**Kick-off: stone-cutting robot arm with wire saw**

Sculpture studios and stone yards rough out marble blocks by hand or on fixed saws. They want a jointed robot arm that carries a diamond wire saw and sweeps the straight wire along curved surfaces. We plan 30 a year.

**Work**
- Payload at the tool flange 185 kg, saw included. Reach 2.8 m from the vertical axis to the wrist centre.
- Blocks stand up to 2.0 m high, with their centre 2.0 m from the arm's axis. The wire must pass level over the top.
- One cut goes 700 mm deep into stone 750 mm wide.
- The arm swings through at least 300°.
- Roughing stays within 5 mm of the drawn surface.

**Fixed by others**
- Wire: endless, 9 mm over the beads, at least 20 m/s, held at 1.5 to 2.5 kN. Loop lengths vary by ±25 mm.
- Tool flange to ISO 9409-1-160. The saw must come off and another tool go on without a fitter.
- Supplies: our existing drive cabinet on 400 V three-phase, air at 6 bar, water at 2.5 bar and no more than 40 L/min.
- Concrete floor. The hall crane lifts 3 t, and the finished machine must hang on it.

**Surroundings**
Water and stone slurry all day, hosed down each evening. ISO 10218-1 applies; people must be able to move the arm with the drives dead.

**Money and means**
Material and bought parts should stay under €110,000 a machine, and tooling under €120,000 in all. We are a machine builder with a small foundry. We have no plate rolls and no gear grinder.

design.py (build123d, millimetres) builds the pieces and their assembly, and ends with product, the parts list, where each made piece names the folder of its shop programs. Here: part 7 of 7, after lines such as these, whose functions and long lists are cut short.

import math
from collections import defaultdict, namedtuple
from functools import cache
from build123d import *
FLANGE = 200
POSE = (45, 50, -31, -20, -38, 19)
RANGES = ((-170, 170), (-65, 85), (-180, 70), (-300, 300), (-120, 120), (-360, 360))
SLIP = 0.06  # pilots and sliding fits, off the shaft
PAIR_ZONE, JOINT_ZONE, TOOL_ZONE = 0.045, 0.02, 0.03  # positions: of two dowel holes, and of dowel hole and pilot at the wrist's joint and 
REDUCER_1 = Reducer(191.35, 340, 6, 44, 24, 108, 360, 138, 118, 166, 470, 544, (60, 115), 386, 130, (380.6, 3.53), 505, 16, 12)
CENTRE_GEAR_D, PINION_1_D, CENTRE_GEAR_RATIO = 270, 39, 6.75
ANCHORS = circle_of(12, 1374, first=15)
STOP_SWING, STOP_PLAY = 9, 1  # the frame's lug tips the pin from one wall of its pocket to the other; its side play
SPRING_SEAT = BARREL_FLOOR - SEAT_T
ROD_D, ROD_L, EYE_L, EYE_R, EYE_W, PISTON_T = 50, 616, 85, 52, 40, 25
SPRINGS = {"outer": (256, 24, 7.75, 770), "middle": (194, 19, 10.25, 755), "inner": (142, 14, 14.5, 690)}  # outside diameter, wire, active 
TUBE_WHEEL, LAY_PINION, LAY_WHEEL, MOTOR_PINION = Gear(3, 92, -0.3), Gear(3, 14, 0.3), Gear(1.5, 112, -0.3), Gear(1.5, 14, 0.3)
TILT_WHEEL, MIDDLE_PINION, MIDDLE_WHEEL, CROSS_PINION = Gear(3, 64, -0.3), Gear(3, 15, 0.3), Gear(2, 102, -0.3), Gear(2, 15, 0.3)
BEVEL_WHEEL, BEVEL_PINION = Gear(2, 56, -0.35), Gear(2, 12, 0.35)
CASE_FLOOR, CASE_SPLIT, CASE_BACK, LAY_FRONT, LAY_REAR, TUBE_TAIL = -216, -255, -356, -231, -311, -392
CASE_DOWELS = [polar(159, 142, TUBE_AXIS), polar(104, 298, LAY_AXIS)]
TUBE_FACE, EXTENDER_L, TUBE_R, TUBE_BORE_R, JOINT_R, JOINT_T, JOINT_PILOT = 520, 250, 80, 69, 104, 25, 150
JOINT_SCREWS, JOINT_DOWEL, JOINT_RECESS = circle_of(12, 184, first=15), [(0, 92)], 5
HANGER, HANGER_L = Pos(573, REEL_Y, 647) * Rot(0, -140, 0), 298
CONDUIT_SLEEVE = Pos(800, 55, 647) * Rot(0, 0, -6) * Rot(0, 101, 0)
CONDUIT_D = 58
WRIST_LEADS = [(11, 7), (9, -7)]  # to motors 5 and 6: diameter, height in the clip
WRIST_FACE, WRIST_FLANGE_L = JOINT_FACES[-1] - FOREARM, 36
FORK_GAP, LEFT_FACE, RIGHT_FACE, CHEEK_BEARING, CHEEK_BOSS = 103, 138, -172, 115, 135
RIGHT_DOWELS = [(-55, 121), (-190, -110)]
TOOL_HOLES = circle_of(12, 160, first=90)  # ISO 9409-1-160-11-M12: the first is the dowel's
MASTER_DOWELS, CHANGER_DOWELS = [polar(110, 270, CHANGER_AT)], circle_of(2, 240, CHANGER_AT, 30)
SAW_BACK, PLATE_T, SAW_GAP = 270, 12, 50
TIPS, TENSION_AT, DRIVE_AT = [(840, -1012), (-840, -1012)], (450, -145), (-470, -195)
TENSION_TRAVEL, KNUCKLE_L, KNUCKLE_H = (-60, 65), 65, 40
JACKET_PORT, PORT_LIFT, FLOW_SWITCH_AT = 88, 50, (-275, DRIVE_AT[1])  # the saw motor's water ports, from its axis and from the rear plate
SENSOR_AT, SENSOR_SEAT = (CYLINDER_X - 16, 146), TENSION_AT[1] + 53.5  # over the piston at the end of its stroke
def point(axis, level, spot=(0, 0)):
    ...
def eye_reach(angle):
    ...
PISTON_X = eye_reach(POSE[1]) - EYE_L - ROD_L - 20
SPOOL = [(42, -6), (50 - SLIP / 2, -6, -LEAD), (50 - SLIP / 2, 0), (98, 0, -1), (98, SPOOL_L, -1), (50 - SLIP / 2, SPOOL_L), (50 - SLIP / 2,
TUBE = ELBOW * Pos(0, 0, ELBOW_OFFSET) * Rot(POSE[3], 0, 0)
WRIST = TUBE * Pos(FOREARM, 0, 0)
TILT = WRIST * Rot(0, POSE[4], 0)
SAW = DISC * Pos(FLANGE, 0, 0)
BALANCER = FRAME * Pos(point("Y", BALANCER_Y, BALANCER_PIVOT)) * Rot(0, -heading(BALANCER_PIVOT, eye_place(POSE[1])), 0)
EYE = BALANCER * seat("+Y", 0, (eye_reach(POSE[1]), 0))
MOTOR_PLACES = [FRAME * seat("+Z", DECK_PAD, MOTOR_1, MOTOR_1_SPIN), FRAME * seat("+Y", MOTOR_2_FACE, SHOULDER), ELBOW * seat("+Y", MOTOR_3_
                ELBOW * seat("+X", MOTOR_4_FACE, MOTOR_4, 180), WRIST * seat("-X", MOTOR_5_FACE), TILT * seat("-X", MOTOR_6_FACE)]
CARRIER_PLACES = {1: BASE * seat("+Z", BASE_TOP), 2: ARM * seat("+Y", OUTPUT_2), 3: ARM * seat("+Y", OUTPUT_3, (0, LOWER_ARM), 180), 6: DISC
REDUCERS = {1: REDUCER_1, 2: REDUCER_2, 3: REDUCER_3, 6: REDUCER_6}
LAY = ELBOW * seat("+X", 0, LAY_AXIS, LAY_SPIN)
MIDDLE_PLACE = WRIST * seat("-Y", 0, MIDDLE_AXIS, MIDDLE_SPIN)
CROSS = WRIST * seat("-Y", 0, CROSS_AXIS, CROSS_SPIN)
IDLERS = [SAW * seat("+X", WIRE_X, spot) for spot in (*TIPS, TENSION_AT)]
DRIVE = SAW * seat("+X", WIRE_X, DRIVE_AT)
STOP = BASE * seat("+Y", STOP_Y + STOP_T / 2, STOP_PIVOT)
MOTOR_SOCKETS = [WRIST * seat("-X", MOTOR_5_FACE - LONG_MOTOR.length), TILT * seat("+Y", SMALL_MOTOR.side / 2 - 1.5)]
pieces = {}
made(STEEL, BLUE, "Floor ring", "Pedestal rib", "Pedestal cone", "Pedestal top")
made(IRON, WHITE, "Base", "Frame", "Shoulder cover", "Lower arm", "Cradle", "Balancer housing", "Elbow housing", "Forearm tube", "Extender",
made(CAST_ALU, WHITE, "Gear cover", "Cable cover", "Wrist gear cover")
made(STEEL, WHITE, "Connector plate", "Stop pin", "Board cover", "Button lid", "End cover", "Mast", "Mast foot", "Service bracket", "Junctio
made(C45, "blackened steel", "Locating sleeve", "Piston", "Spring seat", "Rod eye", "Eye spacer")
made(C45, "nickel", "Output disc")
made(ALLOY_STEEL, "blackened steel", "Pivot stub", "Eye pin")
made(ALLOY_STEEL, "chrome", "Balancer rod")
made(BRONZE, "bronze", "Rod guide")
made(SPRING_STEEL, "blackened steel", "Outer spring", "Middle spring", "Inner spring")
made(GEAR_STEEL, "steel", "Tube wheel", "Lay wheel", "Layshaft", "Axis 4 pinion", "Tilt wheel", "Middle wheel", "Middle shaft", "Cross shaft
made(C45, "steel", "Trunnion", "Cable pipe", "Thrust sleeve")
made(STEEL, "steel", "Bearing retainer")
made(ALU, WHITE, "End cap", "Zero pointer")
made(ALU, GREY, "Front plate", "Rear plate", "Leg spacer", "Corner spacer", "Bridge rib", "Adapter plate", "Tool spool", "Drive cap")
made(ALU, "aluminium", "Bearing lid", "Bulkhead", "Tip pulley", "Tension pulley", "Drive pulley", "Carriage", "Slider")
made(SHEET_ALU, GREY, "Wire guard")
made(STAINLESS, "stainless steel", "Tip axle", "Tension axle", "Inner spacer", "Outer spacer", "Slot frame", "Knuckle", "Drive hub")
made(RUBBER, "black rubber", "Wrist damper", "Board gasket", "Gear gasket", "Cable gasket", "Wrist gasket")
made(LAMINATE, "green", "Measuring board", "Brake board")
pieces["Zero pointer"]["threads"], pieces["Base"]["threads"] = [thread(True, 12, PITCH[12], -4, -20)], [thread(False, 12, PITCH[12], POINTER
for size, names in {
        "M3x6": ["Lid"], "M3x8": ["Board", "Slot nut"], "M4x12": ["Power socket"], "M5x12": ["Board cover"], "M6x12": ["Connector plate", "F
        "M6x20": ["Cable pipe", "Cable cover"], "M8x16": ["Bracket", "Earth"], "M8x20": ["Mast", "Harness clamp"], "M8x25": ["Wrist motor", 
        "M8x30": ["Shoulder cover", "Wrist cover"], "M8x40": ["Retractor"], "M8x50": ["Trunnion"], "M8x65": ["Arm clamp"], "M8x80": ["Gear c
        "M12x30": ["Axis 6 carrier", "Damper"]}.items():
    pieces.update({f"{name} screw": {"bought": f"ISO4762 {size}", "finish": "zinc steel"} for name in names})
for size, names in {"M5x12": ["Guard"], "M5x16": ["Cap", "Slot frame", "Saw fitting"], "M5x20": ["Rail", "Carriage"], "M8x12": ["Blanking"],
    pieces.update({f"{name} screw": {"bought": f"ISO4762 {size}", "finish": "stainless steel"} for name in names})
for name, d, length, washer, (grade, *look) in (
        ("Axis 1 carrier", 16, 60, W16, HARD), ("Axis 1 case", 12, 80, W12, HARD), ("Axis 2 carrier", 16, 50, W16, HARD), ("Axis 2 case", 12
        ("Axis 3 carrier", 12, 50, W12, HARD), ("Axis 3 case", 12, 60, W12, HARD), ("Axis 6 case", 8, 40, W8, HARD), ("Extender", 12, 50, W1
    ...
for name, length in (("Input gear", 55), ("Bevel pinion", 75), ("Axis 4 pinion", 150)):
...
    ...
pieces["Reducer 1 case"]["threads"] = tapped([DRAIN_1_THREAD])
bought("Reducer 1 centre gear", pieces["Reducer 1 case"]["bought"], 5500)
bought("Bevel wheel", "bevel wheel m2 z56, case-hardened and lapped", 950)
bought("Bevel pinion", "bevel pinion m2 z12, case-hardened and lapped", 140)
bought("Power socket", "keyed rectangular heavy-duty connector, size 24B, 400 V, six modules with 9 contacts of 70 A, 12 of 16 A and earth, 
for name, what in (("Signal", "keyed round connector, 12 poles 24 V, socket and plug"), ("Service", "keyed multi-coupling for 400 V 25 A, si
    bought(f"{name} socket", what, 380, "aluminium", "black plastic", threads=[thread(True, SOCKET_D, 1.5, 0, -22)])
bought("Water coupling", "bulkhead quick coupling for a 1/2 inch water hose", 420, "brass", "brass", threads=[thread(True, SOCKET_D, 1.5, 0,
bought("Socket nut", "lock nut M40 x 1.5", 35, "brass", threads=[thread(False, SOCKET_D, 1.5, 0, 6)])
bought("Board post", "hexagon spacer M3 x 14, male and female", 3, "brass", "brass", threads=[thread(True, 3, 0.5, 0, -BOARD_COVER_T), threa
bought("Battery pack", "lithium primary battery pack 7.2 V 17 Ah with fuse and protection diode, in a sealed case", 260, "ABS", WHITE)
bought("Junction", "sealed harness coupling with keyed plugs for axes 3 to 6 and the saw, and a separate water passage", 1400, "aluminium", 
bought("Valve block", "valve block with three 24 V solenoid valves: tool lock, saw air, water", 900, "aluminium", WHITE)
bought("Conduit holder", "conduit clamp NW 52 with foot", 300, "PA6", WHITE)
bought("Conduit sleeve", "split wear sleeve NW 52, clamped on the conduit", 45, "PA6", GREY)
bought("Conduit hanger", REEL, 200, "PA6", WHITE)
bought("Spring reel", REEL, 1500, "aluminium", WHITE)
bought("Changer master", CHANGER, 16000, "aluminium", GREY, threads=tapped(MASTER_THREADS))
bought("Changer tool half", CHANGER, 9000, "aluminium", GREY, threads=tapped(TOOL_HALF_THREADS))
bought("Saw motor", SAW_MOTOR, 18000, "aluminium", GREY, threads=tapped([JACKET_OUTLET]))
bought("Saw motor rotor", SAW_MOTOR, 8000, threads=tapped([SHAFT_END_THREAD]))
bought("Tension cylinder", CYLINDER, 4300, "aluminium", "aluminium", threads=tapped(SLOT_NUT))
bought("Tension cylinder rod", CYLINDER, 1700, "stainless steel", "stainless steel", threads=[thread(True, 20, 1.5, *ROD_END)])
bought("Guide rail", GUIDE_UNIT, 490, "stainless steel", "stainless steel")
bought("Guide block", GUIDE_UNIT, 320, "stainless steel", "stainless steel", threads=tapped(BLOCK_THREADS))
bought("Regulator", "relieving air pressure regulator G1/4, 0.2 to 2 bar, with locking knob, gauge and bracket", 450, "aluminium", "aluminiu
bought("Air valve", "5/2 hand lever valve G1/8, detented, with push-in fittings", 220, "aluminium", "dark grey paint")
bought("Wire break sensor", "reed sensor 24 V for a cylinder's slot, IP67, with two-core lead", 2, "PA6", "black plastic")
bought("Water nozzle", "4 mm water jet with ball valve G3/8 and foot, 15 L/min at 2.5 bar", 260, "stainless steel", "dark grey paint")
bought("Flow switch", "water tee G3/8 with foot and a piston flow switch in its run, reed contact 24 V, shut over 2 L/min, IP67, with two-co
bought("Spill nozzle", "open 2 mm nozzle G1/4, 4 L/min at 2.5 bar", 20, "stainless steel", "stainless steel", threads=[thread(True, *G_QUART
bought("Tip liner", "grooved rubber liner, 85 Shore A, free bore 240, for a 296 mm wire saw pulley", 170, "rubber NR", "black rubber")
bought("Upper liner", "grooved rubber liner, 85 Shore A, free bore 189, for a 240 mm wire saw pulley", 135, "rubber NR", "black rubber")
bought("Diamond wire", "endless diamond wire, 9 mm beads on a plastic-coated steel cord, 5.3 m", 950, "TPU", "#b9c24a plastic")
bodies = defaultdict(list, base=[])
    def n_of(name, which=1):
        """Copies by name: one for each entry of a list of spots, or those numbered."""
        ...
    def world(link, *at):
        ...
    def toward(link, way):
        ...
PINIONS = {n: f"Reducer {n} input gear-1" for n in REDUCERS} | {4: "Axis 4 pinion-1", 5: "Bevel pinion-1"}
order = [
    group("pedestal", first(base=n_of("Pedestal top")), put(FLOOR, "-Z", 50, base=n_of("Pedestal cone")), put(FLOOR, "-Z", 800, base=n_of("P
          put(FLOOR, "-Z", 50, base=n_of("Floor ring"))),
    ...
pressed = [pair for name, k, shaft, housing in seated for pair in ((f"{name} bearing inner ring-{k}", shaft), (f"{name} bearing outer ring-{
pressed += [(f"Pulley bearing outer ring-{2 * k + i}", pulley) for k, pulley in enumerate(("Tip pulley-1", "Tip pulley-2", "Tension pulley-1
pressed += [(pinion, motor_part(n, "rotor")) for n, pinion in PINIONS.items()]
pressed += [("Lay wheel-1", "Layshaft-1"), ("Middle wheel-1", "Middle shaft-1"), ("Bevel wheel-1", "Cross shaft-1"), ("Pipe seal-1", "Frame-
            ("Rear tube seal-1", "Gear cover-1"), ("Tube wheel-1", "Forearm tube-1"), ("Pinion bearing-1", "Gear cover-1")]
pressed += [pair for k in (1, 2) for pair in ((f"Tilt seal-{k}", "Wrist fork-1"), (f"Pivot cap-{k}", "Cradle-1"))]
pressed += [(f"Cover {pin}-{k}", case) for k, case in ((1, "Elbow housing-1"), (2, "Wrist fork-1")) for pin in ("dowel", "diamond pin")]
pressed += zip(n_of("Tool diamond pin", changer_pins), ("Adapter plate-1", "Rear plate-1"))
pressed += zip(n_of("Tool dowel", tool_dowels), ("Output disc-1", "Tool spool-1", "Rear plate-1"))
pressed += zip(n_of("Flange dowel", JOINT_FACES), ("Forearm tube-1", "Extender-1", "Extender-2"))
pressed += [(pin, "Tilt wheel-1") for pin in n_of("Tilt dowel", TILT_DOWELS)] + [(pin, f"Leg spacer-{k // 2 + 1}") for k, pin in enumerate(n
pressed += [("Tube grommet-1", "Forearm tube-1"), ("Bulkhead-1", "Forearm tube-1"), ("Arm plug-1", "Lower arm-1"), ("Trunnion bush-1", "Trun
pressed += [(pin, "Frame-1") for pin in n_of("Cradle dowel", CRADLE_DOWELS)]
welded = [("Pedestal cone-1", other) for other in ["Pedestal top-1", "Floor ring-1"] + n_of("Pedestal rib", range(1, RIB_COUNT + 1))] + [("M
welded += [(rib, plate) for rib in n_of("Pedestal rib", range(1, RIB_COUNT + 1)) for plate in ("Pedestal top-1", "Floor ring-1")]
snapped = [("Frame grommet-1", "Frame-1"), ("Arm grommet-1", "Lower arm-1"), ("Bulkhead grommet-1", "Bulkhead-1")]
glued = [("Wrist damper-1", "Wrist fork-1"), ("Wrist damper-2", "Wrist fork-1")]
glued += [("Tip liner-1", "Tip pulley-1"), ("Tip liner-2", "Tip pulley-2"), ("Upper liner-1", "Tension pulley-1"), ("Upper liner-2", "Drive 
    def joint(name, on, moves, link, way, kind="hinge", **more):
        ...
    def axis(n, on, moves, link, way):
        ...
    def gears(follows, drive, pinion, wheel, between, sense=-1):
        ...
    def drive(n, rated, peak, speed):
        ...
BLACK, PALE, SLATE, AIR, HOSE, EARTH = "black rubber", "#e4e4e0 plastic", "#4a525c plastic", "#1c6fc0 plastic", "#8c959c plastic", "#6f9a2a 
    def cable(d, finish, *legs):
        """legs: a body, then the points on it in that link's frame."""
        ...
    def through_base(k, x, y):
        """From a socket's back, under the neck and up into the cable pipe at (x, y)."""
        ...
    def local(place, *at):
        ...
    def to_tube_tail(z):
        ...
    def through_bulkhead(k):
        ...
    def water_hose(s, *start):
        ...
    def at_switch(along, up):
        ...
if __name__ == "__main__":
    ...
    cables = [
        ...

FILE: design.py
        cable(14, SLATE, through_base(0, -31, -20), ("frame", (-36, 8, 380), (-36, 8, 450), (-28, -8, 600), (-50, 2, 860), (-115, 65, 935), (-184, 122, 890), (-204, 138, 780), (-203, 137, 735))),  # motor 1
        cable(13, PALE, through_base(0, -28, 28), ("frame", (0, 40, 380), (0, 40, 450), (15, 90, 505), (80, 185, 470), (170, 262, 475), (285, 340, 570), (312, 358, 650), (312, 358, 686))),  # motor 2
        cable(14, PALE, ("elbow", (150, -22, -178), (175, -20, -176), (205, 20, -110), (185, 110, 20), (175, 180, 45), (145, 206, 5), (115, 208, 0), (94, 208, 0))),  # motor 3
        cable(12, PALE, ("elbow", (150, -22, -198), (190, -20, -196), (228, 45, -105), (200, 130, 50), (150, 190, 75), (80, 213, 58), (39, 215, 92), (38, 215, 116))),  # motor 4
        cable(WRIST_LEADS[0][0], BLACK, to_tube_tail(WRIST_LEADS[0][1]), ("forearm", (-1500, 2, -7), *through_bulkhead(0), (-760, -38, -38), (-670, 0, 0),
                                                                          local(WRIST.inverse() * MOTOR_SOCKETS[0], 0, 0, 44))),  # motor 5, with slack to reach its plug
        cable(WRIST_LEADS[1][0], BLACK, to_tube_tail(WRIST_LEADS[1][1]), ("forearm", (-1500, -2, 7), *through_bulkhead(1), (-720, 0, 25), (-580, 0, 59), (-410, 0, 59), (-365, 4, 60), (-333, 18, 71), (-300, 46, 79), (-265, 72, 88), (-228, 108, 90), (-195, 145, 82), (-120, 152, 45), (-34, 152, 6)),
              ("tilt", (0, 124, 0), (0, 115, 0), local(TILT.inverse() * MOTOR_SOCKETS[1], 0, 0, 44))),  # motor 6
        cable(14, PALE, ("elbow", (212, 10, 372), (185, -15, 385), (140, -55, 398), (102, -35, 400), (100, 0, 400))),  # valve block to conduit
        cable(CONDUIT_D, "#3c4148 plastic",
              ("elbow", (100, 0, 400), (100, 48, 400), (150, 140, 340), (187, 178, 247), (225, 192, 166), (286, 202, 121), (355, 205, 111), (436, 200, 156), (490, 170, 276), (505, 125, 426), (520, 88, 560),
               local(HANGER, 0, 0, 22), local(HANGER, 0, 0, -22), (660, 74, 680), *[local(CONDUIT_SLEEVE, 0, 0, z) for z in (-22, 0, 22)], (1020, 35, 622), (1207, 15, 614)), ("saw", (100, -30, 290), (185, -80, 255), (200, -175, 135), (188, -200, 5), (185, -147, -42))),
        cable(16, BLACK, ("saw", (240, -147, -42), (238, -180, -20), (170, -260, -60), (70, -300, -170), (42, -335, -195), (40, -366, -195))),  # saw motor
        cable(3, BLACK, ("saw", (240, -99, -8), (244, -84, 10), (290, -35, 16), (350, 10, 12), (382, 50, -40), (398, 92, -84), *[(SENSOR_AT[0], SENSOR_AT[1] - back, SENSOR_SEAT + 2) for back in (38, 26)])),  # wire break sensor
        cable(8, AIR, ("saw", (240, -84, -22), (242, -55, 8), (290, 20, 20), (356, 80, 8), (384, 115, -48), (386, 143, -52))),  # to the regulator
        cable(8, AIR, ("saw", (402, 143, -62), (416, 111, -66), (454, 66, -82), (479, 38, -129), (479, 26, -190), (460, -8, -225), (428, -24, -232), (404, -25, -232))),  # over the cylinder to the valve
        cable(8, AIR, ("saw", (404, -50, -232), (425, -49, -236), (448, -42, -228), (446, -38, -200))),  # tensions
        cable(8, AIR, ("saw", (404, 0, -232), (428, 6, -232), (445, 60, -226), (440, 160, -232), (432, 190, -216), (432, 191, -200))),  # releases
        water_hose(1, (238, -25, -347), (238, 30, -365), (238, 160, -325), (240, 330, -335), (244, 480, -395)),
        cable(12, HOSE, ("saw", (238, -129, -293), (237, -158, -276), (230, -178, -240), (222, -198, -205), at_switch(40, 0))),  # to the flow switch's tee
        cable(12, HOSE, ("saw", at_switch(-40, 0), (SAW_BACK - PORT_LIFT, DRIVE_AT[0] + JACKET_PORT, DRIVE_AT[1]))),  # into the saw motor's jacket
        cable(3, BLACK, ("saw", (240, -180, -79), (238, -200, -66), (226, -265, -90), at_switch(-18, 55), at_switch(-18, 35))),  # flow switch
        water_hose(-1, at_switch(18, -25), at_switch(14, -60), (230, -325, -320), (240, -420, -355), (244, -485, -398)),
    ]

    spring_ends = {"from": ["balancer", world(BALANCER, SPRING_SEAT, 0, 0)], "to": ["balancer rod", world(BALANCER, PISTON_X + PISTON_T, 0, 0)]}

    def pose(a1, a2, a3, a4, a5, a6, turns, seconds):
        return {"move": {**{f"axis {n}": a for n, a in enumerate((a1, a2, a3, a4, a5, a6), 1)}, "wire drive": 360 * turns}, "seconds": seconds}

    def placed(axis, zone, *rounds):
        """Dowel holes and pilots that meet those of another piece, each as a level and its spots: their axes keep within a zone round the true place"""
        return [{"at": list(point(axis, level, spot)), "position": zone} for level, spots in rounds for spot in spots]

    joint_recess, joint_pilot, tool_pilot = [(0, JOINT_PILOT / 2)], [(0, (JOINT_PILOT - SLIP) / 2)], [(SPOOL[2][0], 0)]
    positions = {
        "Elbow housing": placed("X", PAIR_ZONE, (CASE_SPLIT + 5, CASE_DOWELS)),
        "Gear cover": placed("X", PAIR_ZONE, (CASE_SPLIT - 5, CASE_DOWELS)),
        "Wrist fork": placed("X", JOINT_ZONE, (WRIST_FACE + 5, JOINT_DOWEL), (WRIST_FACE - 1, joint_pilot)),
        "Wrist gear cover": placed("Y", PAIR_ZONE, (RIGHT_FACE - 5, RIGHT_DOWELS)),
        "Extender": placed("X", JOINT_ZONE, (EXTENDER_L - 3, JOINT_DOWEL + joint_recess)),
        "Output disc": placed("Z", TOOL_ZONE, (FLANGE - 5, TOOL_HOLES[:1] + [(0, 0)])),
        "Tool spool": placed("Z", TOOL_ZONE, (5, TOOL_HOLES[:1]), (-2, tool_pilot)),
        "Rear plate": placed("Z", PAIR_ZONE, (5, CHANGER_DOWELS)),
    }

    product = {
        "name": "Stone-cutting wire saw robot",
        "yearly": 30,

        "pieces": pieces,
        "bodies": dict(bodies),
        "joins": [[*pair, kind] for kind, pairs in (("press", pressed), ("weld", welded), ("glue", glued), ("snap", snapped)) for pair in pairs],
        "joints": [
            axis(1, "base", "frame", CARRIER_PLACES[1] * Pos(0, 0, 60), "+Z"),
            axis(2, "frame", "lower arm", CARRIER_PLACES[2] * Pos(0, 0, 80), "+Z"),
            axis(3, "lower arm", "elbow", CARRIER_PLACES[3] * Pos(0, 0, 75), "+Z"),
            axis(4, "elbow", "forearm", TUBE, "+X"),
            axis(5, "forearm", "tilt", WRIST, "+Y"),
            axis(6, "tilt", "saw", CARRIER_PLACES[6] * Pos(0, 0, 55), "-Z"),
            *[joint(f"rotor {n}", on, f"rotor {n}", MOTOR_PLACES[n - 1], "+Z") for n, on in enumerate(("frame", "frame", "elbow", "elbow", "forearm", "tilt"), 1)],
            joint("stop pin", "base", "stop pin", STOP, "+Z", range=[0, STOP_SWING]),
            joint("centre gear", "frame", "centre gear", CARRIER_PLACES[1] * Pos(0, 0, 100), "+Z"),
            joint("layshaft", "elbow", "layshaft", LAY * Pos(0, 0, CASE_SPLIT), "+Z"),
            joint("middle shaft", "forearm", "middle shaft", MIDDLE_PLACE * Pos(0, 0, CHEEK_BOSS), "+Z"),
            joint("cross shaft", "forearm", "cross shaft", CROSS, "+Z"),
            joint("balancer swing", "frame", "balancer", BALANCER, "+Y"),
            joint("balancer stroke", "balancer", "balancer rod", BALANCER * Pos(SPRING_SEAT, 0, 0), "+X", "slide", range=[round(eye_reach(a) - eye_reach(POSE[1]) + more, 1) for a, more in ((0, -0.5), (RANGES[1][1], 0.5))]),
            joint("wire drive", "saw", "drive pulley", DRIVE, "+Z"),
            joint("left tip", "saw", "left tip pulley", IDLERS[0], "+Z"),
            joint("right tip", "saw", "right tip pulley", IDLERS[1], "+Z"),
            joint("tension", "saw", "tensioner", IDLERS[2], "+X", "slide", range=list(TENSION_TRAVEL)),  # the cylinder's whole stroke, though a sound wire stops it as drawn
            joint("tension idler", "tensioner", "tension pulley", IDLERS[2], "+Z"),
        ],
        "stops": [{"joint": "stop pin", "at": end, "between": ["Stop pin-1", "Base-1"]} for end in (0, STOP_SWING)],
        "followers": [{"joint": "stop pin", "between": ["Stop pin-1", "Frame-1"], "toward": -1}],
        "loops": [{"between": ["balancer rod", "lower arm"], "at": world(EYE, 0, 0, 0), "axis": toward(EYE, "+Z")}],
        "couples": [
            {"follows": "centre gear", "drive": "axis 1", "ratio": REDUCER_1.ratio / CENTRE_GEAR_RATIO, "between": ["Reducer 1 centre gear-1", "Reducer 1 crank-1"], "unit": True},
            {"follows": "rotor 1", "drive": "centre gear", "ratio": -CENTRE_GEAR_RATIO, "between": [PINIONS[1], "Reducer 1 centre gear-1"], "unit": True},
            *[{"follows": f"rotor {n}", "drive": f"axis {n}", "ratio": sense * REDUCERS[n].ratio, "between": [PINIONS[n], f"Reducer {n} crank-1"], "unit": True} for n, sense in ((2, 1), (3, -1), (6, -1))],
            gears("layshaft", "axis 4", LAY_PINION, TUBE_WHEEL, ["Layshaft-1", "Tube wheel-1"]),
            gears("rotor 4", "layshaft", MOTOR_PINION, LAY_WHEEL, ["Axis 4 pinion-1", "Lay wheel-1"]),
            gears("middle shaft", "axis 5", MIDDLE_PINION, TILT_WHEEL, ["Middle shaft-1", "Tilt wheel-1"], 1),
            gears("cross shaft", "middle shaft", CROSS_PINION, MIDDLE_WHEEL, ["Cross shaft-1", "Middle wheel-1"]),
            gears("rotor 5", "cross shaft", BEVEL_PINION, BEVEL_WHEEL, ["Bevel pinion-1", "Bevel wheel-1"]),
            *[{"follows": name, "drive": "wire drive", "between": [wheel, "Upper liner-2"], "belt": "Diamond wire-1"} for name, wheel in (("left tip", "Tip liner-1"), ("right tip", "Tip liner-2"), ("tension idler", "Upper liner-1"))],
        ],
        "springs": [{"copy": f"{name.title()} spring-1", **spring_ends} for name in SPRINGS],  # the middle one is wound left-hand, so that coils can't catch; all are drawn alike
        "drives": [  # axes 1 to 3: the reducers' life ratings at 15 rpm, and the 2.5 times that they bear to start and stop; their motors give more
            drive(1, 3100, 7750, 100), drive(2, 5400, 13500, 90), drive(3, 4000, 10000, 90), drive(4, 1200, 2500, 170), drive(5, 1200, 2900, 120), drive(6, 800, 1900, 190),
            {"joint": "wire drive", "by": ["Saw motor-1", "Saw motor rotor-1"], "rated": 35, "peak": 70, "speed": 12480},  # 25 m/s at the wire
            {"joint": "tension", "by": ["Tension cylinder-1", "Tension cylinder rod-1"], "rated": 1180, "peak": 1570, "speed": 50},  # at 1.5 and 2 bar; 1.5 bar pulls the wire to 2 kN
        ],
        "tools": [{"on": "Output disc-1", "at": world(SAW, 0, 0, 0), "payload_kg": 185}],
        "tolerances": {**{name: {"features": features} for name, features in positions.items()}, "together": [["Cradle", "Frame"], ["Tilt wheel", "Tilt housing"]]},
        "cables": cables,
        "order": order,
        "show": [
            pose(-32, -30, 6, 8, 28, -14, 2, 1.6), pose(0, -14, 2, 20, 30, -19, 5, 1.2), pose(5, -6, 6, 38, 22, -24, 9, 1.4), pose(-4, 2, 10, 4, 6, -14, 13, 1.4), pose(0, 0, 0, 0, 0, 0, 16, 1.2)],
        "stands": False,
        "mounted": ["Floor ring-1"] + n_of("Floor anchor", ANCHORS),
        "spec": {"grams": 2270000, "volts": 400},  # arm 1405 kg; saw with changer 165 and pedestal 700 are estimates
    }
